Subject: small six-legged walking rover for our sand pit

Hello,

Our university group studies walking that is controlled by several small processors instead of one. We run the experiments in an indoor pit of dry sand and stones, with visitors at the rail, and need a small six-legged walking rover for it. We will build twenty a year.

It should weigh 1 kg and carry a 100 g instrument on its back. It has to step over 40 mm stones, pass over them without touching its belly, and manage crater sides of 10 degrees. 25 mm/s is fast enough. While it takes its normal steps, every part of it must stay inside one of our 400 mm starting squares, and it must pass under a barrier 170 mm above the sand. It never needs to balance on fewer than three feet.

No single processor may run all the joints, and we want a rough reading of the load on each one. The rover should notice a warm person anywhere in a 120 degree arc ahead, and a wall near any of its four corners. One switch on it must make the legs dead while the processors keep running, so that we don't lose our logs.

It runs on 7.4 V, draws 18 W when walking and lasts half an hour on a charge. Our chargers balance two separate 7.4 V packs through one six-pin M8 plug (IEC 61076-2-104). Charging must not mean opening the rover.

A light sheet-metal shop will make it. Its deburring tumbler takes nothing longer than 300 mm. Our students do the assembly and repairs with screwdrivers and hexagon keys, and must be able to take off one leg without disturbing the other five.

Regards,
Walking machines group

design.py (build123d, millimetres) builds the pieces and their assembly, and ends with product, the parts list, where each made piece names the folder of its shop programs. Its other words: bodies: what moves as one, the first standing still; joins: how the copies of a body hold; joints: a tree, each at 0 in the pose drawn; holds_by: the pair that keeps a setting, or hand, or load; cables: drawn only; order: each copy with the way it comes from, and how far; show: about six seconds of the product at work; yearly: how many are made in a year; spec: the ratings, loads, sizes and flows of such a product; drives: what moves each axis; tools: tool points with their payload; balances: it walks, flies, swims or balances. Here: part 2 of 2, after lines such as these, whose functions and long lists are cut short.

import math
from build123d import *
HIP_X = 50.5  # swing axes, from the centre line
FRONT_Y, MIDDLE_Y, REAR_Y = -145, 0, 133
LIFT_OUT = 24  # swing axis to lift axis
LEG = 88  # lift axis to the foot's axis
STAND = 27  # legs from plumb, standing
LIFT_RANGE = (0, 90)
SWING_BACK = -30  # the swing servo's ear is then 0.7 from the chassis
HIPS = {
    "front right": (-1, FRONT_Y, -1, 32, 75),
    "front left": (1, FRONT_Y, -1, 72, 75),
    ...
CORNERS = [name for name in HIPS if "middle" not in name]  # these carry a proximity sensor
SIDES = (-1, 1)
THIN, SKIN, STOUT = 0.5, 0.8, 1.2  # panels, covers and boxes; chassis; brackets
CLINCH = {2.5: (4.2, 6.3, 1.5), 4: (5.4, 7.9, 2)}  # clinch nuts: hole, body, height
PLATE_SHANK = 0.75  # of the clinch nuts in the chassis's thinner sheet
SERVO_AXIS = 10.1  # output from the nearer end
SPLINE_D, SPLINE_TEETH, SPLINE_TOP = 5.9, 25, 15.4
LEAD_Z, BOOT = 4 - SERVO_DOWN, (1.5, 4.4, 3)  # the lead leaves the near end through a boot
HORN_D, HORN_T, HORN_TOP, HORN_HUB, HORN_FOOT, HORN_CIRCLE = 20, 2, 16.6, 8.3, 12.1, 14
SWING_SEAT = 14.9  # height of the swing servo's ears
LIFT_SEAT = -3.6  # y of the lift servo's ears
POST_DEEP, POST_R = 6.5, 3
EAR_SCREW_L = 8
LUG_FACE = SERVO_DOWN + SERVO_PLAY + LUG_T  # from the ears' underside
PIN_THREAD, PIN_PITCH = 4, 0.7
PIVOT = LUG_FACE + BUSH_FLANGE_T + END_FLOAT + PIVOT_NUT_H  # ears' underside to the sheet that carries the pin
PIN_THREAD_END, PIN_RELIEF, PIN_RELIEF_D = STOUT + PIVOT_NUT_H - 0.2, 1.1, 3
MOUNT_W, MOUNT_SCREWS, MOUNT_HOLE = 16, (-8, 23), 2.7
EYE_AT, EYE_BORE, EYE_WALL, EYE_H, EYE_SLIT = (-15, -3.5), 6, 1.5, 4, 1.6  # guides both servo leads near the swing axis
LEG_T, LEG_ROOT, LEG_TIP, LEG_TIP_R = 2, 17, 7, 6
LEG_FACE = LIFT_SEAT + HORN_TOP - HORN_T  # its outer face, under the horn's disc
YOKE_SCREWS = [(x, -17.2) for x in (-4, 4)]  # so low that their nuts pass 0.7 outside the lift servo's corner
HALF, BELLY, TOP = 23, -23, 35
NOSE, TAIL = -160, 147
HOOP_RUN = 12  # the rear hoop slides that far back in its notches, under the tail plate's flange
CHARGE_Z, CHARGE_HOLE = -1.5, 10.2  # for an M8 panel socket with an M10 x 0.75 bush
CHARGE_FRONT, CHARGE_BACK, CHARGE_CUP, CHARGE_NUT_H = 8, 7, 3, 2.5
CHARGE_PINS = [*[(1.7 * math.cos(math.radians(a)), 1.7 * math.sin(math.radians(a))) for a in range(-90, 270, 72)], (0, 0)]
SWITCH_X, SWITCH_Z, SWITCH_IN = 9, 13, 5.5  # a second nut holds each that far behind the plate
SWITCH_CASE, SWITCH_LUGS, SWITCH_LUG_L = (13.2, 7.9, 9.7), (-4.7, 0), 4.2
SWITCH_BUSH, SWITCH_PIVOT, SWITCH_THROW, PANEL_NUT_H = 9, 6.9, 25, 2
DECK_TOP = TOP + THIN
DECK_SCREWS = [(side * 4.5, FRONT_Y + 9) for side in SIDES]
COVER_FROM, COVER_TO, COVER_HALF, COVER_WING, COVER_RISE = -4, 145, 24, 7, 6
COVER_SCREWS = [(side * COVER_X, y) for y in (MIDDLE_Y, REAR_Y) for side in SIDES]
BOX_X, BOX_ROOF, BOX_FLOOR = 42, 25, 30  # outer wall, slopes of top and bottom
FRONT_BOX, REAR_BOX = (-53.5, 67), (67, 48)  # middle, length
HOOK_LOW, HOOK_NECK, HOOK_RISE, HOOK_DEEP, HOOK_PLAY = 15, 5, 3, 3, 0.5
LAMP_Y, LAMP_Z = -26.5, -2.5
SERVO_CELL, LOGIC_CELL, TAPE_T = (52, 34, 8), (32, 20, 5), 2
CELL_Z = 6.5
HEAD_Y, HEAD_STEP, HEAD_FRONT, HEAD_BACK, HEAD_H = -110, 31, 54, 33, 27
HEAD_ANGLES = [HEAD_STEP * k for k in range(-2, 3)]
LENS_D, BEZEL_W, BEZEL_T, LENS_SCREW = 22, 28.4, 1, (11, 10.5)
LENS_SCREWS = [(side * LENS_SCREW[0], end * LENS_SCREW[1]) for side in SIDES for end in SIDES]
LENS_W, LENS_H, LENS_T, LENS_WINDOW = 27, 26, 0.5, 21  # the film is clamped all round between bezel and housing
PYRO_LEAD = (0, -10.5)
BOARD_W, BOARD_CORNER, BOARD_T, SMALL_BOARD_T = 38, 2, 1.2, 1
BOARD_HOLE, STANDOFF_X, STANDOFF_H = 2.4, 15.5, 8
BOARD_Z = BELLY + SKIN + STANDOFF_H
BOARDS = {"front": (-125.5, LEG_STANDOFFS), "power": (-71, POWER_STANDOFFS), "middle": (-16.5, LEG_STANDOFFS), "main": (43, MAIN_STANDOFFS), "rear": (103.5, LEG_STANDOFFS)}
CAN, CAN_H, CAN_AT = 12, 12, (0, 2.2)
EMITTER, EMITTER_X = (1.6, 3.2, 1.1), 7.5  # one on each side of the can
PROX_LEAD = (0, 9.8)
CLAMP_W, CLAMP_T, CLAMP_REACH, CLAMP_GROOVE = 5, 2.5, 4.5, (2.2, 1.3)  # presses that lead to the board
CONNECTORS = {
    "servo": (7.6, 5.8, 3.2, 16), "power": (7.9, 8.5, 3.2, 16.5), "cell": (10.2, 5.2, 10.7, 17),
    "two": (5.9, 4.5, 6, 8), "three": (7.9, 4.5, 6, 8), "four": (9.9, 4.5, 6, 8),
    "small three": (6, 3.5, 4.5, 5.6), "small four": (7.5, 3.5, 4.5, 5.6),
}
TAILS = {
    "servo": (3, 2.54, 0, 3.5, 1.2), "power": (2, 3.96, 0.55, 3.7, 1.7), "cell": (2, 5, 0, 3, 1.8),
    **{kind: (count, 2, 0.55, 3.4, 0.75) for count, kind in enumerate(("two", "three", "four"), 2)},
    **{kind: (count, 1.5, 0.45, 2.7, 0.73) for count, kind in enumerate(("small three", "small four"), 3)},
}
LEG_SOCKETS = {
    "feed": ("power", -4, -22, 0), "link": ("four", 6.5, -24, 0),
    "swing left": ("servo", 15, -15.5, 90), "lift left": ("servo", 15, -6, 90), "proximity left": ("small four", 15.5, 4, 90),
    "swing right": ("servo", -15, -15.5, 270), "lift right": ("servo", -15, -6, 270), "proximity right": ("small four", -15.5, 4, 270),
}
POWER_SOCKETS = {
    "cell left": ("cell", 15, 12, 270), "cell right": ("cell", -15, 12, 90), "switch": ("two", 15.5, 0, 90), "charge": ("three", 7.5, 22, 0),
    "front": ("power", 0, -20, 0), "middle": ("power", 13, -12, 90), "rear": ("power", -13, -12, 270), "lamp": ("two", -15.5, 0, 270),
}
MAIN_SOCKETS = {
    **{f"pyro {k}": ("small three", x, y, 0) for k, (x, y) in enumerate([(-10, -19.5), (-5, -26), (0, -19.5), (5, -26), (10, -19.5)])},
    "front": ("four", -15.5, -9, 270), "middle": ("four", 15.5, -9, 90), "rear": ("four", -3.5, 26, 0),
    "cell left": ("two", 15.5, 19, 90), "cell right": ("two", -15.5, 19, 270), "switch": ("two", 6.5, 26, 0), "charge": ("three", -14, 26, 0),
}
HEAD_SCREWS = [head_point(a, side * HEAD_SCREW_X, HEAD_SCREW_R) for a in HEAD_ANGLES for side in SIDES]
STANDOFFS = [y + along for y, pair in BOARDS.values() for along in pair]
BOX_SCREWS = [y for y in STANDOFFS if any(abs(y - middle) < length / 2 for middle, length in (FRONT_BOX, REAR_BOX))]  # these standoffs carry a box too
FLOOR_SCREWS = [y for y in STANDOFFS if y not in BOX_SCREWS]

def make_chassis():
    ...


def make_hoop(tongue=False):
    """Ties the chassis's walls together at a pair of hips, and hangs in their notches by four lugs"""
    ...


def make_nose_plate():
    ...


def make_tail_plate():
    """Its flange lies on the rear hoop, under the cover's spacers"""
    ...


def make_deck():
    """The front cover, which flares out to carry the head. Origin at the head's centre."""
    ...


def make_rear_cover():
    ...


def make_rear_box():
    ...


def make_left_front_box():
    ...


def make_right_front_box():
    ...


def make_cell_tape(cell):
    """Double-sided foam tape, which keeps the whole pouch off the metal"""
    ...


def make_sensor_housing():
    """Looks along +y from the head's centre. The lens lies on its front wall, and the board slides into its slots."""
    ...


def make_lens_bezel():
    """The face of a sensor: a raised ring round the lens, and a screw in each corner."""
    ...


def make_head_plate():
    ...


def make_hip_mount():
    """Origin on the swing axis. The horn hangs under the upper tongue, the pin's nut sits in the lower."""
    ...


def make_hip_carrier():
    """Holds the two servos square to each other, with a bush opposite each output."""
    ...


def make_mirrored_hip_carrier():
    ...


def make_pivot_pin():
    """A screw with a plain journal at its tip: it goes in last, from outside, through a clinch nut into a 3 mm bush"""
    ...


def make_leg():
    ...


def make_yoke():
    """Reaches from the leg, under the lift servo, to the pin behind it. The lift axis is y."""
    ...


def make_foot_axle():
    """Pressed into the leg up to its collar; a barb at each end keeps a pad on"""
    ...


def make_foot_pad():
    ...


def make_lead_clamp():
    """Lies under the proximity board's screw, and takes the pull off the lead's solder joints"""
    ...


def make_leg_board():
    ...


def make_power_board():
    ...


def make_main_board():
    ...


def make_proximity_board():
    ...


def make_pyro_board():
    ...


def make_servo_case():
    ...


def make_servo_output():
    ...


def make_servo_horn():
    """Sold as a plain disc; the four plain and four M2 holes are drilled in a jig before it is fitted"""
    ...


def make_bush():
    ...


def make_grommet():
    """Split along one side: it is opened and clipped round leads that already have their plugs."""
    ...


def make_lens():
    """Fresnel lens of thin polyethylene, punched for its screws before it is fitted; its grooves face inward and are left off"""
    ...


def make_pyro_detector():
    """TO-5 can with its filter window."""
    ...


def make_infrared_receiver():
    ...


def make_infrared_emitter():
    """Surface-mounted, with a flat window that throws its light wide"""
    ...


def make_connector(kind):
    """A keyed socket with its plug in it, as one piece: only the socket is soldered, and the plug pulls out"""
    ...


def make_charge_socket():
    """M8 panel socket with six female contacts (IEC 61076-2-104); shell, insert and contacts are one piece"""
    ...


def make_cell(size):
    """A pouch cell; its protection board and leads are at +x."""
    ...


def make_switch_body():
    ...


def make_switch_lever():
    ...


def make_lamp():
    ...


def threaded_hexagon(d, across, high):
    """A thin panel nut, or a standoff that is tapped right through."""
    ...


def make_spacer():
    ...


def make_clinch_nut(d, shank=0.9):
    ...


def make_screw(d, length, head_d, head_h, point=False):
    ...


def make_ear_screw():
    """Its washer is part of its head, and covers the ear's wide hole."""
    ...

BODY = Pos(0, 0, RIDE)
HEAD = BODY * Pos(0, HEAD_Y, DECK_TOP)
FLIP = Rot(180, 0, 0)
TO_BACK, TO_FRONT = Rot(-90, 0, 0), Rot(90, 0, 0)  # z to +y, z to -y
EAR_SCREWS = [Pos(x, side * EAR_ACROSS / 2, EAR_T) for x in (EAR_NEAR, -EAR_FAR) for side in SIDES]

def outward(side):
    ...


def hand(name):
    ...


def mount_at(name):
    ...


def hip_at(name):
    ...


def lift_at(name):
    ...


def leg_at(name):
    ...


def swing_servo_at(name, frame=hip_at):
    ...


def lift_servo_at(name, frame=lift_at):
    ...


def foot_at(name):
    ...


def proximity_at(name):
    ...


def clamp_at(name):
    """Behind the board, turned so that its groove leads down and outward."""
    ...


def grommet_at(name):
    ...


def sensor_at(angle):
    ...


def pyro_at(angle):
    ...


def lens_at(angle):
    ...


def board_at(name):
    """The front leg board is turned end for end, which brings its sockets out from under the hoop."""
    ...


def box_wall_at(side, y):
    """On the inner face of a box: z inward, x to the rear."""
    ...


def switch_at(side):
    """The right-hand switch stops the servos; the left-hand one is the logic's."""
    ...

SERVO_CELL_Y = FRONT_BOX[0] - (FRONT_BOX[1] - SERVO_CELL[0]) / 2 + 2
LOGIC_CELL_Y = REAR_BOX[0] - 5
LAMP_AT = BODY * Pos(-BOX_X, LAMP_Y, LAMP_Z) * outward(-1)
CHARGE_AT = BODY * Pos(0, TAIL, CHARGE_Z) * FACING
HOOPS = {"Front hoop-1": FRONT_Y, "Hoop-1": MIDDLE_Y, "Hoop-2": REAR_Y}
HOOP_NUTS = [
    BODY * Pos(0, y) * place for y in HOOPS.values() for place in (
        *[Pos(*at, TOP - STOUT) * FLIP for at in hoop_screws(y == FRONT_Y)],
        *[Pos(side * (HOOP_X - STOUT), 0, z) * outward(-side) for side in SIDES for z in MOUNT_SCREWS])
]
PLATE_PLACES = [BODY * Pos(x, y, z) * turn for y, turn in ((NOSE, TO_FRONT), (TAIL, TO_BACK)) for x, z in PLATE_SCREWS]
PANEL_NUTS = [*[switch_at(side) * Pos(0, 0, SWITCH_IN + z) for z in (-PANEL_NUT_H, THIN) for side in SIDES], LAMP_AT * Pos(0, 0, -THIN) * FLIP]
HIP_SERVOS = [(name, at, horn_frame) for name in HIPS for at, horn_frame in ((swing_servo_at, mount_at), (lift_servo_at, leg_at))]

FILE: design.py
STRONG = [n for n, (name, at, _) in enumerate(HIP_SERVOS, 1) if "middle" in name and at is lift_servo_at]  # each carries half the robot on a tripod
PLAIN = [n for n in range(1, len(HIP_SERVOS) + 1) if n not in STRONG]
SERVO_CASES, SERVO_OUTPUTS = [at(name) for name, at, _ in HIP_SERVOS], [at(name, frame) for name, at, frame in HIP_SERVOS]
SOCKET_TABLES = {"front": LEG_SOCKETS, "power": POWER_SOCKETS, "middle": LEG_SOCKETS, "main": MAIN_SOCKETS, "rear": LEG_SOCKETS}
SOCKETS = {
    (board, use): (kind, board_at(board) * Pos(x, y, BOARD_T) * Rot(0, 0, turn))
    for board, table in SOCKET_TABLES.items() for use, (kind, x, y, turn) in table.items() if not (board == "middle" and "proximity" in use)
}
SOCKET_NAMES = {
    "servo": "Servo connector", "power": "Power connector", "cell": "Cell connector",
    "two": "Two-way connector", "three": "Three-way connector", "four": "Four-way connector",
    "small three": "Small three-way connector", "small four": "Small four-way connector",
}


def sockets_of(kind):
    return [place for k, place in SOCKETS.values() if k == kind]


if __name__ == "__main__":
    hoop, mount, bezel, rear_box = make_hoop(), make_hip_mount(), make_lens_bezel(), make_rear_box()
    servo_tape, logic_tape = make_cell_tape(SERVO_CELL), make_cell_tape(LOGIC_CELL)
    carrier, mirrored_carrier, pin, bush = make_hip_carrier(), make_mirrored_hip_carrier(), make_pivot_pin(), make_bush()
    leg, yoke, axle, pad = make_leg(), make_yoke(), make_foot_axle(), make_foot_pad()
    case, output, horn, grommet = make_servo_case(), make_servo_output(), make_servo_horn(), make_grommet()
    housing, lens, pyro_board, detector = make_sensor_housing(), make_lens(), make_pyro_board(), make_pyro_detector()
    leg_board, proximity_board, clamp = make_leg_board(), make_proximity_board(), make_lead_clamp()
    receiver, emitter = make_infrared_receiver(), make_infrared_emitter()
    servo_cell, logic_cell, spacer = make_cell(SERVO_CELL), make_cell(LOGIC_CELL), make_spacer()
    switch, lever, nut = make_switch_body(), make_switch_lever(), threaded_hexagon(6, 8, PANEL_NUT_H)
    connector = {kind: make_connector(kind) for kind in CONNECTORS}
    m2x4, m2x5, m3x5 = make_screw(2, 4, 4, 1.6), make_screw(2, 5, 4, 1.6), make_screw(3, 5, 5.6, 2.4)
    short_button, button_screw, cover_screw = make_screw(2.5, 4, 4.7, 1.4), make_screw(2.5, 5, 4.7, 1.4), make_screw(2.5, 10, 4.7, 1.4)
    small_tapper, long_tapper, lens_tapper = make_screw(2.2, 6.5, 4.2, 1.8, True), make_screw(2.2, 9.5, 4.2, 1.8, True), make_screw(1.7, 5, 3.2, 1.4, True)
    plate_screw = yoke_screw = make_screw(2.5, 5, 5, 2.1)
    clinch_nut, plate_nut, pivot_nut = make_clinch_nut(2.5), make_clinch_nut(2.5, PLATE_SHANK), make_clinch_nut(PIN_THREAD)
    standoff, ear_screw = threaded_hexagon(2, 4, STANDOFF_H), make_ear_screw()
    assembly = Compound(children=[
        BODY * make_chassis(),  # Chassis-1
        BODY * Pos(0, FRONT_Y) * make_hoop(tongue=True),  # Front hoop-1
        *[BODY * Pos(0, y) * hoop for y in (MIDDLE_Y, REAR_Y)],  # Hoop
        *[place * clinch_nut for place in HOOP_NUTS],  # Clinch nut
        BODY * Pos(0, NOSE) * TO_FRONT * make_nose_plate(),  # Nose plate-1
        BODY * Pos(0, TAIL) * make_tail_plate(),  # Tail plate-1
        *[place * Pos(0, 0, THIN) * plate_screw for place in PLATE_PLACES],  # Plate screw
        *[place * Pos(0, 0, -SKIN) * FLIP * plate_nut for place in PLATE_PLACES],  # Plate nut
        HEAD * Pos(0, 0, -THIN) * make_deck(),  # Deck-1
        *[BODY * Pos(x, y, DECK_TOP) * short_button for x, y in DECK_SCREWS],  # Deck screw
        BODY * Pos(0, 0, DECK_TOP + COVER_RISE) * make_rear_cover(),  # Rear cover-1
        *[BODY * Pos(x, y, DECK_TOP) * spacer for x, y in COVER_SCREWS],  # Cover spacer
        *[BODY * Pos(x, y, DECK_TOP + COVER_RISE + THIN) * cover_screw for x, y in COVER_SCREWS],  # Cover screw
        BODY * Pos(0, FRONT_BOX[0]) * make_right_front_box(),  # Right front box-1
        BODY * Pos(0, FRONT_BOX[0]) * make_left_front_box(),  # Left front box-1
        *[BODY * Pos(0, REAR_BOX[0]) * Rot(0, 0, 90 - 90 * side) * rear_box for side in SIDES],  # Rear box
        *[BODY * Pos(side * STANDOFF_X, y, BELLY - THIN) * FLIP * m2x5 for side in SIDES for y in BOX_SCREWS],  # Box screw
        *[box_wall_at(side, SERVO_CELL_Y) * servo_tape for side in SIDES],  # Large tape
        *[box_wall_at(side, LOGIC_CELL_Y) * logic_tape for side in SIDES],  # Small tape
        *[box_wall_at(side, SERVO_CELL_Y) * Pos(0, 0, TAPE_T) * servo_cell for side in SIDES],  # Servo cell
        *[box_wall_at(side, LOGIC_CELL_Y) * Pos(0, 0, TAPE_T) * logic_cell for side in SIDES],  # Logic cell
        LAMP_AT * make_lamp(),  # Lamp-1
        *[switch_at(side) * switch for side in SIDES],  # Switch body
        *[switch_at(side) * Pos(0, 0, SWITCH_PIVOT) * Rot(0, SWITCH_THROW / 2, 0) * lever for side in SIDES],  # Switch lever
        *[place * nut for place in PANEL_NUTS],  # Panel nut
        CHARGE_AT * make_charge_socket(),  # Charge socket-1
        CHARGE_AT * Pos(0, 0, THIN) * threaded_hexagon(10, 12, CHARGE_NUT_H),  # Socket nut-1
        *[place * grommet for place in (*map(grommet_at, HIPS), HEAD)],  # Grommet
        *[BODY * Pos(side * STANDOFF_X, y, BELLY + SKIN) * standoff for y in STANDOFFS for side in SIDES],  # Standoff
        *[BODY * Pos(side * STANDOFF_X, y, BELLY) * FLIP * m2x4 for y in FLOOR_SCREWS for side in SIDES],  # Floor screw
        *[board_at(name) * leg_board for name in ("front", "middle", "rear")],  # Leg board
        board_at("power") * make_power_board(),  # Power board-1
        board_at("main") * make_main_board(),  # Main board-1
        *[BODY * Pos(side * STANDOFF_X, y, BOARD_Z + BOARD_T) * m2x5 for y in STANDOFFS for side in SIDES],  # Board screw
        *[place * connector["servo"] for place in sockets_of("servo")],  # Servo connector
        *[place * connector["power"] for place in sockets_of("power")],  # Power connector
        *[place * connector["cell"] for place in sockets_of("cell")],  # Cell connector
        *[place * connector["two"] for place in sockets_of("two")],  # Two-way connector
        *[place * connector["three"] for place in sockets_of("three")],  # Three-way connector
        *[place * connector["four"] for place in sockets_of("four")],  # Four-way connector
        *[place * connector["small three"] for place in sockets_of("small three")],  # Small three-way connector
        *[place * connector["small four"] for place in sockets_of("small four")],  # Small four-way connector
        *[sensor_at(a) * housing for a in HEAD_ANGLES],  # Sensor housing
        *[lens_at(a) * lens for a in HEAD_ANGLES],  # Lens
        *[lens_at(a) * Pos(0, 0, LENS_T) * bezel for a in HEAD_ANGLES],  # Lens bezel
        *[lens_at(a) * Pos(x, y, LENS_T + BEZEL_T) * lens_tapper for a in HEAD_ANGLES for x, y in LENS_SCREWS],  # Lens screw
        *[pyro_at(a) * pyro_board for a in HEAD_ANGLES],  # Pyro board
        *[pyro_at(a) * Pos(0, 0, SMALL_BOARD_T) * detector for a in HEAD_ANGLES],  # Pyro detector
        HEAD * Pos(0, 0, HEAD_H) * make_head_plate(),  # Head plate-1
        *[HEAD * level * Pos(x, flip * y) * small_tapper for level, flip in ((Pos(0, 0, HEAD_H + THIN), 1), (Pos(0, 0, -THIN) * FLIP, -1)) for x, y in HEAD_SCREWS],  # Head screw
        *[mount_at(name) * mount for name in HIPS],  # Hip mount
        *[mount_at(name) * Pos(HALF - HIP_X + STOUT, 0, z) * outward(1) * button_screw for name in HIPS for z in MOUNT_SCREWS],  # Mount screw
        *[hip_at(name) * carrier for name in HIPS if hand(name) > 0],  # Hip carrier
        *[hip_at(name) * mirrored_carrier for name in HIPS if hand(name) < 0],  # Mirrored hip carrier
        *[SERVO_CASES[n - 1] * case for n in PLAIN],  # Servo case
        *[SERVO_OUTPUTS[n - 1] * output for n in PLAIN],  # Servo output
        *[SERVO_CASES[n - 1] * case for n in STRONG],  # Strong servo case
        *[SERVO_OUTPUTS[n - 1] * output for n in STRONG],  # Strong servo output
        *[place * horn for place in SERVO_OUTPUTS],  # Servo horn
        *[place * Pos(0, 0, HORN_TOP) * m3x5 for place in SERVO_OUTPUTS],  # Centre screw
        *[place * ear * ear_screw for place in SERVO_CASES for ear in EAR_SCREWS],  # Ear screw
        *[place * Pos(0, 0, -LUG_FACE) * FLIP * bush for place in SERVO_CASES],  # Bush
        *[place * Pos(0, 0, -PIVOT) * pivot_nut for place in SERVO_OUTPUTS],  # Pivot nut
        *[place * Pos(0, 0, -PIVOT - STOUT) * pin for place in SERVO_OUTPUTS],  # Pivot pin
        *[swing_servo_at(name, mount_at) * Rot(0, 0, a) * Pos(HORN_CIRCLE / 2, 0, HORN_TOP + STOUT) * m2x4 for name in HIPS for a in range(45, 360, 90)],  # Swing horn screw
        *[lift_servo_at(name, leg_at) * Rot(0, 0, a) * Pos(HORN_CIRCLE / 2, 0, HORN_TOP) * m2x4 for name in HIPS for a in range(0, 360, 90)],  # Lift horn screw
        *[leg_at(name) * Pos(0, LEG_FACE) * TO_FRONT * leg for name in HIPS],  # Leg
        *[leg_at(name) * yoke for name in HIPS],  # Yoke
        *[leg_at(name) * Pos(x, LEG_FACE - LEG_T - STOUT, z) * TO_FRONT * clinch_nut for name in HIPS for x, z in YOKE_SCREWS],  # Yoke nut
        *[leg_at(name) * Pos(x, LEG_FACE, z) * TO_BACK * yoke_screw for name in HIPS for x, z in YOKE_SCREWS],  # Yoke screw
        *[foot_at(name) * axle for name in HIPS],  # Foot axle
        *[foot_at(name) * turn * Pos(0, 0, LEG_T / 2) * pad for name in HIPS for turn in (Pos(), FLIP)],  # Foot pad
        *[proximity_at(name) * proximity_board for name in CORNERS],  # Proximity board
        *[proximity_at(name) * Pos(*CAN_AT, SMALL_BOARD_T) * receiver for name in CORNERS],  # Infrared receiver
        *[proximity_at(name) * Pos(side * EMITTER_X, CAN_AT[1], SMALL_BOARD_T) * emitter for name in CORNERS for side in SIDES],  # Infrared emitter
        *[clamp_at(name) * clamp for name in CORNERS],  # Lead clamp
        *[clamp_at(name) * Pos(0, 0, CLAMP_T) * long_tapper for name in CORNERS],  # Proximity screw
    ])


# ---------------------------------------------------------------- product


def spot(place, *point):
    return [round(v, 3) for v in (place * Pos(*point)).position] if point else spot(place, 0, 0, 0)


def heading(place, *way):
    return [round(v, 4) for v in ((place * Pos(*way)).position - place.position).normalized()]


def copies(piece, group, size=1):
    """The copies of a piece that make up its group-th set of size."""
    return [f"{piece}-{group * size + k + 1}" for k in range(size)]


def carrier_of(name):
    same = [other for other in HIPS if hand(other) == hand(name)]
    return f"{'Hip carrier' if hand(name) > 0 else 'Mirrored hip carrier'}-{same.index(name) + 1}"


def servo(n):
    """Case and output of the n-th servo: odd ones swing, even ones lift."""
    piece, k = ("Strong servo", STRONG.index(n) + 1) if n in STRONG else ("Servo", PLAIN.index(n) + 1)
    return [f"{piece} case-{k}", f"{piece} output-{k}"]


def socket_copy(key):
    kind = SOCKETS[key][0]
    return f"{SOCKET_NAMES[kind]}-{[k for k in SOCKETS if SOCKETS[k][0] == kind].index(key) + 1}"


BOARD_COPIES = {"front": "Leg board-1", "power": "Power board-1", "middle": "Leg board-2", "main": "Main board-1", "rear": "Leg board-3"}
BOXES = [
    ("Right front box-1", "Large tape-1", "Servo cell-1", -1), ("Left front box-1", "Large tape-2", "Servo cell-2", 1),
    ("Rear box-1", "Small tape-1", "Logic cell-1", -1), ("Rear box-2", "Small tape-2", "Logic cell-2", 1),
]
SWITCHES = {"servo switch": -1, "logic switch": 1}


def hip_bodies(i, name):
    lift = 2 * i + 2
    sensor = [
        *[f"{piece}-{CORNERS.index(name) + 1}" for piece in ("Proximity board", "Infrared receiver", "Lead clamp", "Proximity screw")],
        *copies("Infrared emitter", CORNERS.index(name), 2),
    ] if name in CORNERS else []
    return {
        f"{name} hip": [carrier_of(name), servo(lift - 1)[0], servo(lift)[0], *copies("Ear screw", i, 8), *copies("Bush", i, 2), *sensor],
        f"{name} leg": [
            *[f"{piece}-{i + 1}" for piece in ("Leg", "Yoke", "Foot axle")], *copies("Foot pad", i, 2), *copies("Yoke nut", i, 2), *copies("Yoke screw", i, 2), *copies("Lift horn screw", i, 4),
            servo(lift)[1], *[f"{piece}-{lift}" for piece in ("Servo horn", "Centre screw", "Pivot nut", "Pivot pin")],
        ],
    }


def hip_joints(name):
    *_, stands, furthest = HIPS[name]
    return [
        {"name": f"{name} swing", "type": "hinge", "on": "frame", "moves": f"{name} hip", "at": spot(hip_at(name)), "axis": [0, 0, hand(name)], "range": [SWING_BACK - stands, furthest - stands]},
        {"name": f"{name} lift", "type": "hinge", "on": f"{name} hip", "moves": f"{name} leg", "at": spot(lift_at(name)), "axis": heading(hip_at(name), 0, -1, 0), "range": [a - STAND for a in LIFT_RANGE]},
    ]


def put(pieces, way=None, travel=20):
    step = {"put": [pieces] if isinstance(pieces, str) else pieces}
    return {**step, "from": list(way), "travel": travel} if way else step


ABOVE, BELOW = (0, 0, 1), (0, 0, -1)


def hip_steps(i, name):
    """A hip is built aside with its leg, slid between the tongues of its mount and pinned; then its leads are plugged in and laid into the wall."""
    swing, lift, n = 2 * i + 1, 2 * i + 2, i + 1
    front, back, down = heading(lift_at(name), 0, 1, 0), heading(lift_at(name), 0, -1, 0), heading(leg_at(name), 0, 0, -1)
    leg = [
        put(f"Leg-{n}"), put(f"Foot axle-{n}", front), put(f"Foot pad-{swing}", front), put(f"Foot pad-{lift}", back),
        put(f"Servo horn-{lift}", front), put(copies("Lift horn screw", i, 4), front),
    ]
    hip = [
        put(carrier_of(name)), put(f"Bush-{swing}", BELOW), put(f"Bush-{lift}", back),
        put(servo(swing), ABOVE, 55), put(copies("Ear screw", 2 * i, 4), ABOVE), put(f"Servo horn-{swing}", ABOVE),
        put(servo(lift), front, 55), put(copies("Ear screw", 2 * i + 1, 4), front),
        {"group": f"{name} yoke", "steps": [put(f"Yoke-{n}"), put(copies("Yoke nut", i, 2), back, 5), put(f"Pivot nut-{lift}", front, 5)]}, put(f"@{name} yoke", down, 40),
        {"group": f"{name} strut", "steps": leg}, put(f"@{name} strut", front, 30), put(f"Centre screw-{lift}", front),
        put(f"Pivot pin-{lift}", back), put(copies("Yoke screw", i, 2), front),
    ]
    if name in CORNERS:
        k = CORNERS.index(name) + 1
        hip += [
            {"group": f"{name} sensor", "steps": [put(f"Proximity board-{k}"), put(f"Infrared receiver-{k}", front), put(copies("Infrared emitter", k - 1, 2), front)]},
            put(f"@{name} sensor", ABOVE, 30), put(f"Lead clamp-{k}", back), put(f"Proximity screw-{k}", back),
        ]
    return [
        {"group": f"{name} limb", "steps": hip}, put(f"@{name} limb", (HIPS[name][0], 0, 0), 70),
        put(f"Pivot pin-{swing}", BELOW), put([f"Centre screw-{swing}", *copies("Swing horn screw", i, 4)], ABOVE), put(f"Grommet-{n}", ABOVE),
    ]


def mount_steps(i, side):
    pressed = [put(f"Hip mount-{i + 1}"), put(f"Pivot nut-{2 * i + 1}", ABOVE, 5)]
    return [{"group": f"mount {i + 1}", "steps": pressed}, put(f"@mount {i + 1}", (side, 0, 0)), put(copies("Mount screw", i, 2), (side, 0, 0), 45)]


def board_steps(name):
    """A board gets its standoffs aside and is screwed from under the belly. The leg boards are lowered between the hoops and slid under them."""
    sockets, slide = [socket_copy(key) for key in SOCKETS if key[0] == name], {"front": 60, "middle": -30, "rear": -25}.get(name)
    (y, pair), k = BOARDS[name], list(BOARDS).index(name)
    path = [[0, 0, 1], [0, slide, 0], [0, 0, 70]] if slide else [[0, 0, 70]]
    fitted = [put(BOARD_COPIES[name]), put(sockets, ABOVE), put(copies("Standoff", k, 4), BELOW), put(copies("Board screw", k, 4), ABOVE)]
    screws = [copy for along in pair if y + along in FLOOR_SCREWS for copy in copies("Floor screw", FLOOR_SCREWS.index(y + along), 2)]
    return [{"group": f"{name} board", "steps": fitted}, {"put": [f"@{name} board"], "path": path}, put(screws, BELOW)]


def hoop_steps(i, hoop):
    nuts = copies("Clinch nut", i, 6)
    pressed = [put(hoop), put(nuts[:2], BELOW, 5), put(nuts[2:4], (1, 0, 0), 5), put(nuts[4:], (-1, 0, 0), 5)]
    under_flange = [[0, -HOOP_RUN, 0]] if HOOPS[hoop] == REAR_Y else []
    return [{"group": f"hoop {i + 1}", "steps": pressed}, {"put": [f"@hoop {i + 1}"], "path": [*under_flange, [0, 0, 60]]}]


def sensor_steps(k, angle):
    front = heading(lens_at(angle), 0, 0, 1)
    return [
        put(f"Lens-{k}", front), put(f"Lens bezel-{k}", front), put(copies("Lens screw", k - 1, 4), front),
        {"group": f"detector {k}", "steps": [put(f"Pyro board-{k}"), put(f"Pyro detector-{k}", front)]}, put(f"@detector {k}", BELOW, 30),
    ]


def box_steps(i, box, tape, cell, side):
    inward = (-side, 0, 0)
    lamp = [put("Lamp-1", (side, 0, 0)), put("Panel nut-5", inward, 30)] if i == 0 else []
    return [
        {"group": f"cell box {i + 1}", "steps": [put(box), *lamp, put(tape, inward, 40), put(cell, inward, 40)]},
        {"put": [f"@cell box {i + 1}"], "path": [[0, 0, -HOOK_RISE - HOOK_PLAY], [40 * side, 0, 0]]},
    ]


HEAD_STEPS = [
    put("Head plate-1"), put(copies("Sensor housing", 0, 5), BELOW, 30), put(copies("Head screw", 0, 10), ABOVE),
    *[step for k, a in enumerate(HEAD_ANGLES, 1) for step in sensor_steps(k, a)],
    put("Deck-1", BELOW), put(copies("Head screw", 1, 10), BELOW), put("Grommet-7", ABOVE),
]
TAIL_STEPS = [
    put("Tail plate-1"),
    *[
        step for k in (1, 2) for step in (
            {"group": f"switch {k}", "steps": [put([f"Switch body-{k}", f"Switch lever-{k}"]), {"put": [f"Panel nut-{k}"], "path": [[0, 5.8, 0], [0, 11, 2.4], [0, 10, 0]]}]},
            {"put": [f"@switch {k}"], "path": [[0, -3.8, 0], [0, -11, -2.4], [0, -25, 0]]})
    ],
    {"put": copies("Panel nut", 1, 2), "path": [[0, 3.3, 0], [0, 11, 2.4], [0, 10, 0]]},
    put("Charge socket-1", (0, -1, 0), 30), put("Socket nut-1", (0, 1, 0)),
]
ORDER = [
    put("Chassis-1"), put(copies("Plate nut", 0, 4), (0, 1, 0), 5), put(copies("Plate nut", 1, 4), (0, -1, 0), 5),
    put("Nose plate-1", (0, -1, 0)), put(copies("Plate screw", 0, 4), (0, -1, 0)),
    {"group": "tail", "steps": TAIL_STEPS}, put("@tail", (0, 1, 0), 40), put(copies("Plate screw", 1, 4), (0, 1, 0)),
    *[step for i, hoop in enumerate(HOOPS) for step in hoop_steps(i, hoop)],
    *[step for i, (side, *_) in enumerate(HIPS.values()) for step in mount_steps(i, side)],
    *[step for name in ("front", "rear", "middle", "power", "main") for step in board_steps(name)],
    *[step for i, box in enumerate(BOXES) for step in box_steps(i, *box)], put(copies("Box screw", 0, 8), BELOW),
    *[step for i, name in enumerate(HIPS) for step in hip_steps(i, name)],
    {"group": "head", "steps": HEAD_STEPS}, put("@head", ABOVE, 40), put(copies("Deck screw", 0, 2), ABOVE, 40),
    put(copies("Cover spacer", 0, 4), ABOVE), put("Rear cover-1", ABOVE), put(copies("Cover screw", 0, 4), ABOVE),
]


# ---------------------------------------------------------------- cables


def through(body, place, point, way):
    return [body, spot(place, *point), heading(place, *way)]


def plug(board, use, way, along=0):
    """The top of a plug; way is +1 for a cable that leaves it, -1 for one that arrives."""
    kind, place = SOCKETS[board, use]
    return through("frame", place, (along, 0, CONNECTORS[kind][3]), (0, 0, way))


def cable(d, finish, points):
    return {"d": d, "finish": finish, "through": points}


def lead(cores, d, finish, points):
    """Several cores, laid side by side round one line."""
    radius, across, lines = d / 2 / math.sin(math.pi / cores), Plane((0, 0, 0), z_dir=points[0][2]).x_dir, [[] for _ in range(cores)]
    for (body, point, way), (*_, before) in zip(points, [points[0], *points]):
        turn = Vector(before).cross(Vector(way))
        if turn.length > 0.01:
            across = across.rotate(Axis((0, 0, 0), turn), Vector(before).get_angle(Vector(way)))
        for k, line in enumerate(lines):
            line.append([body, spot(Pos(Vector(point) + radius * across.rotate(Axis((0, 0, 0), way), 360 * k / cores))), way])
    return [cable(d, finish, line) for line in lines]


def hip_cables(name):
    """The servo leads rise through the carrier's eye; the sensor's lies in a loop over the servos."""
    side, _, way, *_ = HIPS[name]
    board = name.split()[0]
    flank = "left" if (side > 0) != (board == "front") else "right"  # of the board, which at the front is turned round
    hip, body, h = hip_at(name), f"{name} hip", hand(name)
    on_hip = lambda p, w: through(body, hip, (p[0], h * p[1], p[2]), (w[0], h * w[1], w[2]))

    def inside(use, dy, dz):
        eye = spot(grommet_at(name))
        return [
            *[["frame", [eye[0] + side * dx, eye[1] - way * dy, eye[2] + dz], [-side, 0, 0]] for dx in (2.5, -3)],
            plug(board, f"{use} {flank}", -1),
        ]

    def rise(dy):
        """Through the eye, and on in a slack arch."""
        arch = through("frame", mount_at(name), (-15, h * (dy - 16), 31), (-1, -0.4 * h, 0))
        return [*[on_hip((EYE_AT[0], EYE_AT[1] + dy, z), ABOVE) for z in (SWING_SEAT - POST_DEEP, 18)], arch]

    lift_lead, boot = LIFT_SEAT + LEAD_Z, SERVO_AXIS + BOOT[0]
    swing = [on_hip((0, boot, SWING_SEAT + LEAD_Z), (0, 1, 0)), on_hip((-7.5, 16.5, -7), (-1, 0, 0)), on_hip((-15, 8, -4.5), (0, -1, 0.3))]
    lift = [on_hip((LIFT_OUT, lift_lead, -boot), BELOW), on_hip((18, lift_lead, -16.5), (-1, 0, 0)), on_hip((-7, -19, -14.5), (-1, 0.6, 0))]
    cables = lead(3, 1.3, "black pvc", swing + rise(1.45) + inside("swing", -1.5, -0.6))
    cables += lead(3, 1.3, "black pvc", lift + rise(-1.45) + inside("lift", 1.5, -0.6))
    if name in CORNERS:
        sensor = [
            through(body, proximity_at(name), (*PROX_LEAD, 0), BELOW), on_hip((LIFT_OUT - 1, -17, 48), BELOW),
            *[through(body, clamp_at(name), (h * x, CLAMP_REACH, 0.8), (h, 0, 0)) for x in (-CLAMP_W / 2, CLAMP_W / 2)],
            on_hip((32.5, -18, 33.5), (0, -1, -0.2)), on_hip((22, -26, 32), (-1, -0.5, 0)), on_hip((0, -41, 30), (-1, 0.2, 0)),
        ]
        cables += lead(4, 0.8, "black pvc", sensor + inside("proximity", 0, 1.9))
    return cables


def along_spine(start, end, x, z):
    """From one end to the other by a lane inside the chassis."""
    way = math.copysign(1, end[1][1] - start[1][1])
    ys = [start[1][1] + 16 * way, end[1][1] - 16 * way] if abs(end[1][1] - start[1][1]) > 45 else [(start[1][1] + end[1][1]) / 2]
    return [start, *[through("frame", BODY, (x, y, z), (0, way, 0)) for y in ys], end]


def pyro_lead(k, angle):
    sensor, drop = sensor_at(angle), (2.2 * math.cos(math.radians(72 * (k - 2))), 2.2 * math.sin(math.radians(72 * (k - 2))))
    eye = through("frame", HEAD, (drop[1], -drop[0], 0), BELOW)
    return lead(3, 0.8, "black pvc", [
        through("frame", pyro_at(angle), (*PYRO_LEAD, 0), (0, 0, -1)), through("frame", sensor, (0, HEAD_BACK - 3, 2.8), (0, -1, 0)), through("frame", sensor, (0, 9, 6), (0, -1, 0)),
        *along_spine(eye, plug("main", f"pyro {k}", -1), 1.9 * (k - 2), 25),
    ])


def cell_cables(side, y, size, board, d):
    flank, end = "left" if side > 0 else "right", y + size[0] / 2
    x, plus = side * (BOX_X - THIN - TAPE_T - size[2] / 2), TAILS["cell"][1] / 2 if board == "power" else -TAILS["two"][1] / 2
    return [
        cable(d, finish, [
            through("frame", BODY, (x, end, CELL_Z + rise), (0, 1, 0)), through("frame", BODY, (x - side * 7, end + 7, CELL_Z + rise + 1), (-side, 0, 0.1)),
            through("frame", BODY, (side * (HALF - 1), end + 3, CELL_Z + rise + 3), (-side, -1, 0.2)), plug(board, f"cell {flank}", -1, along),
        ])
        for finish, rise, along in (("red pvc", 7, plus), ("black pvc", 4, -plus))
    ]


def switch_cables(side, board, z):
    end = plug(board, "switch", -1)[1][1] + 16
    return [
        cable(1, "red pvc", [
            through("frame", switch_at(side), (x, 0, -SWITCH_CASE[2] - SWITCH_LUG_L), BELOW), through("frame", BODY, (side * SWITCH_X, TAIL - 45, z + lug), (0, -1, 0)),
            through("frame", BODY, (side * SWITCH_X, end, z + lug), (0, -1, 0)), plug(board, "switch", -1, lug),
        ])
        for lug, x in zip(SIDES, SWITCH_LUGS)
    ]


def charge_cables(side, board, pins, x, z):
    """Minus, middle and plus of one pair of cells, from three cups of the charge socket."""
    start, end = through("frame", BODY, (2 * side, TAIL - 26, CHARGE_Z + 1), (0, -1, 0)), plug(board, "charge", -1)
    lane = [through("frame", BODY, (x, y, z), (0, -1, 0)) for y in (TAIL - 48, end[1][1] + 16)]
    cups = [through("frame", CHARGE_AT, (*CHARGE_PINS[k], -CHARGE_BACK - CHARGE_CUP), BELOW) for k in pins]
    return [{**core, "through": [cup, *core["through"]]} for cup, core in zip(cups, lead(3, 1, "red pvc", [start, *lane, end]))]


# Rails
#   7.4 V servo supply: two 1.5 Ah cells in series, XT30 plugs, 15 A fuse, a 1.4 milliohm transistor on the power board, 0.75 mm2 wires; 2.4 A walking, 12 A with all servos stalled
#     The servo (stop) switch carries only that transistor's gate current; open, or with its lead off, the drives are dead.
#   6 V, three times: a step-down converter on each leg board, 5 A steady and over 6 A before it limits; off while its processor is in reset or unpowered
#     Stalled, the front or rear four servos take 4 x 1 A, the middle four 2 x 1 A and 2 x 2 A; the processor lets go of one that stalls for a second.
#   7.4 V logic supply: two 0.25 Ah cells in series, 0.5 A fuse, logic switch, main board; 0.13 A
#   5 V logic: a regulator on the main board and on each leg board, all from the logic supply alone: its switch stops the four processors and the converters together
#   Charging: the socket in the tail plate has minus, middle and plus of each pair, fused on the power board (1.5 A) and the main board (0.5 A), ahead of the switches.
#     A balancing charger with two isolated channels gives 0.75 A and 0.12 A; the cells stay in their boxes, and each one's protection board reads its own thermistor.
# Loads
#   each servo (motor and potentiometer): three-wire lead to its leg board, which gives the pulse and reads a shunt in the return
#   each proximity sensor: four-wire lead to its leg board; each pyro detector: three-wire lead to the main board; these alone have the small plugs, so none can be put on a cell's voltage
#   inclinometers: on the main board; lamp: twin lead to the power board; there are no brakes or fans
CABLES = [
    *[c for name in HIPS for c in hip_cables(name)],
    *[c for k, a in enumerate(HEAD_ANGLES) for c in pyro_lead(k, a)],
    *[
        c for name, x, z in (("front", -6, 20), ("middle", 7, 6), ("rear", 1.5, 1))
        for c in lead(4, 0.8, "grey pvc", along_spine(plug("main", name, 1), plug(name, "link", -1), x, z))
    ],
    *[
        cable(2, finish, along_spine(plug("power", name, 1, 2 * pole), plug(name, "feed", -1, 2 * pole), x, z + 1.1 * pole))
        for name, x, z in (("front", 2, 12), ("middle", 3, 13), ("rear", -3, 15)) for finish, pole in (("red pvc", -1), ("black pvc", 1))
    ],
    *[c for side in SIDES for c in cell_cables(side, SERVO_CELL_Y, SERVO_CELL, "power", 2) + cell_cables(side, LOGIC_CELL_Y, LOGIC_CELL, "main", 1)],
    *switch_cables(-1, "power", 17), *switch_cables(1, "main", 13),
    *charge_cables(1, "power", (3, 4, 5), 11, 19), *charge_cables(-1, "main", (0, 1, 2), -10, 8),
    *lead(2, 0.8, "red pvc", [
        through("frame", LAMP_AT, (0, 0, -8), (0, 0, -1)), through("frame", BODY, (-HALF, LAMP_Y - 6, 2), (1, -0.8, 0.5)),
        through("frame", BODY, (-19.5, -56, 8), (0, -1, 0)), plug("power", "lamp", -1),
    ]),
]


# ---------------------------------------------------------------- show: the tripod gait

TRIPODS = (("front right", "middle left", "rear right"), ("front left", "middle right", "rear left"))
STRIDE, STRIDE_STEPS, GAIT_LIFT = 40, 4, 48
FOOT_ASIDE = LEG_FACE - LEG_T / 2  # from the swing axis to the leg's plane
FOOT_OUT = LIFT_OUT + LEG * math.sin(math.radians(STAND))
TRACK = math.sqrt(FOOT_OUT**2 + FOOT_ASIDE**2 - (STRIDE / 2) ** 2)  # from a swing axis to the line on which its foot stays


def step_to(tripod, ahead, lift=None):
    """Puts three feet on their lines, that far ahead of their hips. Swing and lift work together, so planted feet don't scrub sideways."""
    out = math.sqrt(TRACK**2 + ahead**2 - FOOT_ASIDE**2)
    planted, move = math.degrees(math.asin((out - LIFT_OUT) / LEG)) - STAND, {}
    for name in tripod:
        _, _, way, stands, _ = HIPS[name]
        move[f"{name} swing"] = round(math.degrees(math.atan2(-way * ahead, TRACK) - math.atan2(FOOT_ASIDE, out)) - stands, 1)
        move[f"{name} lift"] = round(planted, 1) if lift is None else lift
    return move


def raised(tripod, angle):
    return {"move": {f"{name} lift": angle for name in tripod}, "seconds": 0.25}


def half_cycle(swinging, standing):
    """1.2 s: one tripod is carried forward while the other pushes the body on by a stride."""
    places = [STRIDE * (k / STRIDE_STEPS - 0.5) for k in range(1, STRIDE_STEPS + 1)]
    stroke = [{"move": {**step_to(swinging, y, GAIT_LIFT), **step_to(standing, -y)}, "seconds": 0.7 / STRIDE_STEPS, "steady": True} for y in places]
    return [raised(swinging, GAIT_LIFT), *stroke, raised(swinging, 0)]


SHOW = [
    *[step for tripod, end in zip(TRIPODS, SIDES) for step in (raised(tripod, GAIT_LIFT), {"move": step_to(tripod, end * STRIDE / 2, GAIT_LIFT), "seconds": 0.4}, raised(tripod, 0))],
    *[step for tripods in (TRIPODS, TRIPODS[::-1]) * 2 for step in half_cycle(*tripods)],
]

GOLD, PALE_GOLD = "#c4941a anodised aluminium", "#cdb264 anodised aluminium"
SHEET, HARD_SHEET = "aluminium 5052-H32", "aluminium 6061-T6"
SERVO = "hobby servo standard 40 g, plastic gears, 0.4 N m"

STRONG_SERVO = "hobby servo standard 55 g, metal gears, 1 N m"
SERVO_DRIVE, STRONG_DRIVE = {"rated": 0.13, "peak": 0.4, "speed": 315}, {"rated": 0.33, "peak": 1, "speed": 350}
SWITCH = "miniature toggle switch M6, on-off, 3 A, without its nuts"


def made(folder, material, finish):
    return {"folder": folder, "material": material, "finish": finish}


def bought(name, material, finish, grams, **more):
    return {"bought": name, "material": material, "finish": finish, "grams": grams, **more}


def tapped(d, pitch, start, end, male=False):
    return {"male": male, "d": d, "pitch": pitch, "from": list(start), "to": list(end)}


SPLINE_THREAD = [tapped(3, 0.5, (0, 0, SPLINE_TOP), (0, 0, SPLINE_TOP - 4.8))]
HORN_THREADS = [tapped(2, 0.4, spot(Rot(0, 0, a), HORN_CIRCLE / 2, 0, HORN_TOP), spot(Rot(0, 0, a), HORN_CIRCLE / 2, 0, HORN_TOP - HORN_T)) for a in range(45, 360, 90)]

product = {
    "name": "Six-legged walking rover",
    "yearly": 20,
    "pieces": {
        "Chassis": made("chassis", SHEET, GOLD),
        "Front hoop": made("front_hoop", SHEET, GOLD),
        "Hoop": made("hoop", SHEET, GOLD),
        "Nose plate": made("nose_plate", SHEET, GOLD),
        "Tail plate": made("tail_plate", SHEET, GOLD),
        "Deck": made("deck", HARD_SHEET, GOLD),
        "Rear cover": made("rear_cover", SHEET, GOLD),
        "Right front box": made("right_front_box", SHEET, GOLD),
        "Left front box": made("left_front_box", SHEET, GOLD),
        "Rear box": made("rear_box", SHEET, GOLD),
        "Hip mount": made("hip_mount", SHEET, PALE_GOLD),
        "Yoke": made("yoke", SHEET, PALE_GOLD),
        "Leg": made("leg", HARD_SHEET, PALE_GOLD),
        "Head plate": made("head_plate", SHEET, "#33312e anodised aluminium"),
        "Hip carrier": made("hip_carrier", "PA12", "black plastic"),
        "Mirrored hip carrier": made("mirrored_hip_carrier", "PA12", "black plastic"),
        "Sensor housing": made("sensor_housing", "PA12", "black plastic"),
        "Lens bezel": made("lens_bezel", "PA12", "black plastic"),
        "Lead clamp": made("lead_clamp", "PA12", "black plastic"),
        "Pivot pin": {**made("pivot_pin", "stainless steel 303", "stainless steel"), "threads": [tapped(PIN_THREAD, PIN_PITCH, (0, 0, PIN_RELIEF), (0, 0, PIN_THREAD_END), True)]},
        "Foot axle": made("foot_axle", "aluminium 6061-T6", "aluminium"),
        "Foot pad": made("foot_pad", "rubber NR", "black rubber"),
        "Large tape": made("large_tape", "foam", "white foam"),
        "Small tape": made("small_tape", "foam", "white foam"),
        "Leg board": made("leg_board", "FR4", "green"),
        "Power board": made("power_board", "FR4", "green"),
        "Main board": made("main_board", "FR4", "green"),
        "Proximity board": made("proximity_board", "FR4", "green"),
        "Pyro board": made("pyro_board", "FR4", "green"),
        "Servo case": bought(SERVO, "pa6, glass-filled", "black plastic", 38.8),
        "Servo output": bought(SERVO, "brass", "brass", 1.2, threads=SPLINE_THREAD),
        "Strong servo case": bought(STRONG_SERVO, "pa6, glass-filled", "black plastic", 53.8),
        "Strong servo output": bought(STRONG_SERVO, "brass", "brass", 1.2, threads=SPLINE_THREAD),
        "Servo horn": bought("round servo horn 20 mm, 25 teeth", "aluminium", "black paint", 1.7, threads=HORN_THREADS),
        "Bush": bought("flanged plain bush 3 x 4.5 x 3, flange 7.5, plastic", "filled pa6 with solid lubricant", "dark grey plastic", 0.07),
        "Grommet": bought("split rubber grommet for a 10 mm hole, 10 x 7, 0.8 mm panel", "rubber", "black rubber", 0.45),
        "Lens": bought("infrared Fresnel lens, focal length 11", "HDPE", "#b4cbd8 plastic", 0.3),
        "Pyro detector": bought("pyroelectric detector with amplifier, TO-5, 5 V", "steel", "nickel plated", 0.8),
        "Infrared receiver": bought("infrared receiver module 38 kHz, 5 V, in a steel can", "steel", "tinned", 2),
        "Infrared emitter": bought("infrared emitter 940 nm, surface-mounted, 3.2 x 1.6 x 1.1, 65 mA", "thermoset plastic", "white plastic", 0.01),
        "Servo connector": bought("keyed header and crimp plug, 3 ways, 2.54 mm, 4 A", "pa6", "white plastic", 0.5),
        "Power connector": bought("JST VH header and crimp plug, 2 ways, 10 A", "pa6", "white plastic", 0.8),
        "Cell connector": bought("XT30 board socket and plug, 2 ways, 15 A", "pa6", "yellow plastic", 1.8),
        "Two-way connector": bought("JST PH header and crimp plug, 2 ways, 2 A", "pa6", "white plastic", 0.15),
        "Three-way connector": bought("JST PH header and crimp plug, 3 ways, 2 A", "pa6", "white plastic", 0.2),
        "Four-way connector": bought("JST PH header and crimp plug, 4 ways, 2 A", "pa6", "white plastic", 0.25),
        "Small three-way connector": bought("JST ZH header and crimp plug, 3 ways, 1 A", "pa6", "white plastic", 0.12),
        "Small four-way connector": bought("JST ZH header and crimp plug, 4 ways, 1 A", "pa6", "white plastic", 0.15),
        "Servo cell": bought("high-rate lithium polymer pouch cell 803450, 3.7 V, 1500 mAh, 10 A steady, 15 A peak, with protection board and thermistor cut-off", "foil pouch, lithium polymer", "silver foil", 28),
        "Logic cell": bought("lithium polymer pouch cell 502030, 3.7 V, 250 mAh, with protection board and thermistor cut-off", "foil pouch, lithium polymer", "silver foil", 5.5),
        "Switch body": bought(SWITCH, "thermoset plastic", "#8c2a22 plastic", 3, threads=[tapped(6, 0.75, (0, 0, 0.5), (0, 0, SWITCH_BUSH), True)]),
        "Switch lever": bought(SWITCH, "brass", "chrome", 0.9),
        "Lamp": bought("panel LED lamp M6, red, 2 V 20 mA", "PC", "#e02818 plastic", 0.6, threads=[tapped(6, 0.75, (0, 0, 0), (0, 0, -8), True)]),
        "Panel nut": bought("thin panel nut M6x0.75, hexagon 8, 2 thick, brass", "brass", "nickel plated", 0.45, threads=[tapped(6, 0.75, (0, 0, 0), (0, 0, PANEL_NUT_H))]),
        "Charge socket": bought(
            "circular connector M8 A, 6 pins, female, panel, rear mount, 30 V, 1.5 A, without its nut", "brass, nickel plated", "nickel plated", 5.8,
            threads=[tapped(10, 0.75, (0, 0, 0), (0, 0, CHARGE_FRONT), True)]),
        "Socket nut": bought("thin panel nut M10x0.75, hexagon 12, 2.5 thick, brass", "brass", "nickel plated", 1, threads=[tapped(10, 0.75, (0, 0, 0), (0, 0, CHARGE_NUT_H))]),
        "Standoff": bought("hexagon standoff M2 x 8, female-female, 4 across flats, aluminium", "aluminium", "aluminium", 0.24, threads=[tapped(2, 0.4, (0, 0, 0), (0, 0, STANDOFF_H))]),
        "Cover spacer": bought("aluminium round spacer M3 x 6, plain, outside 6", "aluminium", "aluminium", 0.33),
        "Clinch nut": {"bought": "CLINCH M2.5"},
        "Plate nut": bought("clinch nut M2.5 with short shank, for 0.8 mm sheet", "steel", "zinc steel", 0.36, threads=[tapped(2.5, 0.45, (0, 0, -PLATE_SHANK), (0, 0, CLINCH[2.5][2]))]),
        "Yoke nut": {"bought": "CLINCH M2.5"},
        "Pivot nut": {"bought": "CLINCH M4"},
        "Ear screw": bought("thread-forming screw for plastics 2.2 x 8, washer head 6.5", "steel", "blackened steel", 0.45, threads=[tapped(2.2, -0.98, (0, 0, 0), (0, 0, -EAR_SCREW_L), True)]),
        "Lens screw": {"bought": "TAPPING 1.7x5"},
        "Head screw": {"bought": "TAPPING 2.2x6.5"},
        "Proximity screw": {"bought": "TAPPING 2.2x9.5"},
        # The pivot pins and the screws from here on have no lock nut, and go in with medium thread-locker
        "Plate screw": {"bought": "ISO7045 M2.5x5"},
        "Yoke screw": {"bought": "ISO7045 M2.5x5"},
        "Deck screw": {"bought": "ISO7380 M2.5x4", "finish": "brass"},
        "Cover screw": {"bought": "ISO7380 M2.5x10", "finish": "brass"},
        "Mount screw": {"bought": "ISO7380 M2.5x5", "finish": "brass"},
        "Centre screw": {"bought": "ISO7045 M3x5", "finish": "blackened steel"},
        "Board screw": {"bought": "ISO7045 M2x5"},
        "Box screw": {"bought": "ISO7045 M2x5"},
        "Floor screw": {"bought": "ISO7045 M2x4"},
        "Lift horn screw": {"bought": "ISO7045 M2x4", "finish": "blackened steel"},
        "Swing horn screw": {"bought": "ISO7045 M2x4"},
    },
    "bodies": {
        "frame": ["Chassis-1"],
        **{body: pieces for i, name in enumerate(HIPS) for body, pieces in hip_bodies(i, name).items()},
        **{f"{name} lever": [f"Switch lever-{k}"] for k, name in enumerate(SWITCHES, 1)},
    },
    "joins": [
        *[[bush_copy, carrier_of(name), "press"] for i, name in enumerate(HIPS) for bush_copy in copies("Bush", i, 2)],
        *[[nut_copy, hoop_copy, "press"] for i, hoop_copy in enumerate(HOOPS) for nut_copy in copies("Clinch nut", i, 6)],
        *[[nut_copy, f"{sheet}-{i + 1}", "press"] for i in range(len(HIPS)) for nut_copy, sheet in zip(copies("Pivot nut", i, 2), ("Hip mount", "Yoke"))],
        *[[nut_copy, f"Yoke-{i + 1}", "press"] for i in range(len(HIPS)) for nut_copy in copies("Yoke nut", i, 2)],
        *[[nut_copy, "Chassis-1", "press"] for nut_copy in copies("Plate nut", 0, 8)],
        *[[f"Foot axle-{i + 1}", other, "press"] for i in range(len(HIPS)) for other in (f"Leg-{i + 1}", *copies("Foot pad", i, 2))],
        *[[tape, other, "glue"] for box, tape, cell, _ in BOXES for other in (box, cell)],
        *[[socket_copy(key), BOARD_COPIES[key[0]], "solder"] for key in SOCKETS],
        *[[f"Infrared receiver-{k + 1}", f"Proximity board-{k + 1}", "solder"] for k in range(len(CORNERS))],
        *[[emitter_copy, f"Proximity board-{k + 1}", "solder"] for k in range(len(CORNERS)) for emitter_copy in copies("Infrared emitter", k, 2)],
        *[[f"Pyro detector-{k + 1}", f"Pyro board-{k + 1}", "solder"] for k in range(len(HEAD_ANGLES))],
    ],
    "joints": [
        *[joint for name in HIPS for joint in hip_joints(name)],
        *[
            {"name": name, "type": "hinge", "on": "frame", "moves": f"{name} lever", "at": spot(switch_at(side), 0, 0, SWITCH_PIVOT), "axis": heading(switch_at(side), 0, -1, 0),
             "range": [0, SWITCH_THROW], "holds_by": [f"Switch body-{k}", f"Switch lever-{k}"]}
            for k, (name, side) in enumerate(SWITCHES.items(), 1)
        ],
    ],
    # A servo gives a third of its stall torque without a break. With the payload, and for half of all walking time, a tripod asks
    # 0.25 N m of its middle lift axis (0.17 RMS) and up to 0.19 N m of a corner's (0.11 RMS); so the two middle lift servos are the strong ones.
    "drives": [
        {"joint": f"{name} {axis}", "by": servo(n), **(STRONG_DRIVE if n in STRONG else SERVO_DRIVE)}
        for i, name in enumerate(HIPS) for n, axis in enumerate(("swing", "lift"), 2 * i + 1)
    ],
    "tools": [{"on": "Deck-1", "at": spot(BODY, 0, FRONT_BOX[0], DECK_TOP), "payload_kg": 0.1}],
    "balances": True,  # in the sense that it walks: its feet lift and its body rises 1.5 in mid-stroke; it always stands on three feet or more, with no active balancing
    "cables": CABLES,
    "order": ORDER,
    "show": SHOW,
    "spec": {"grams": 1000, "volts": 7.4, "watts": 18, "run_hours": 0.5},
}
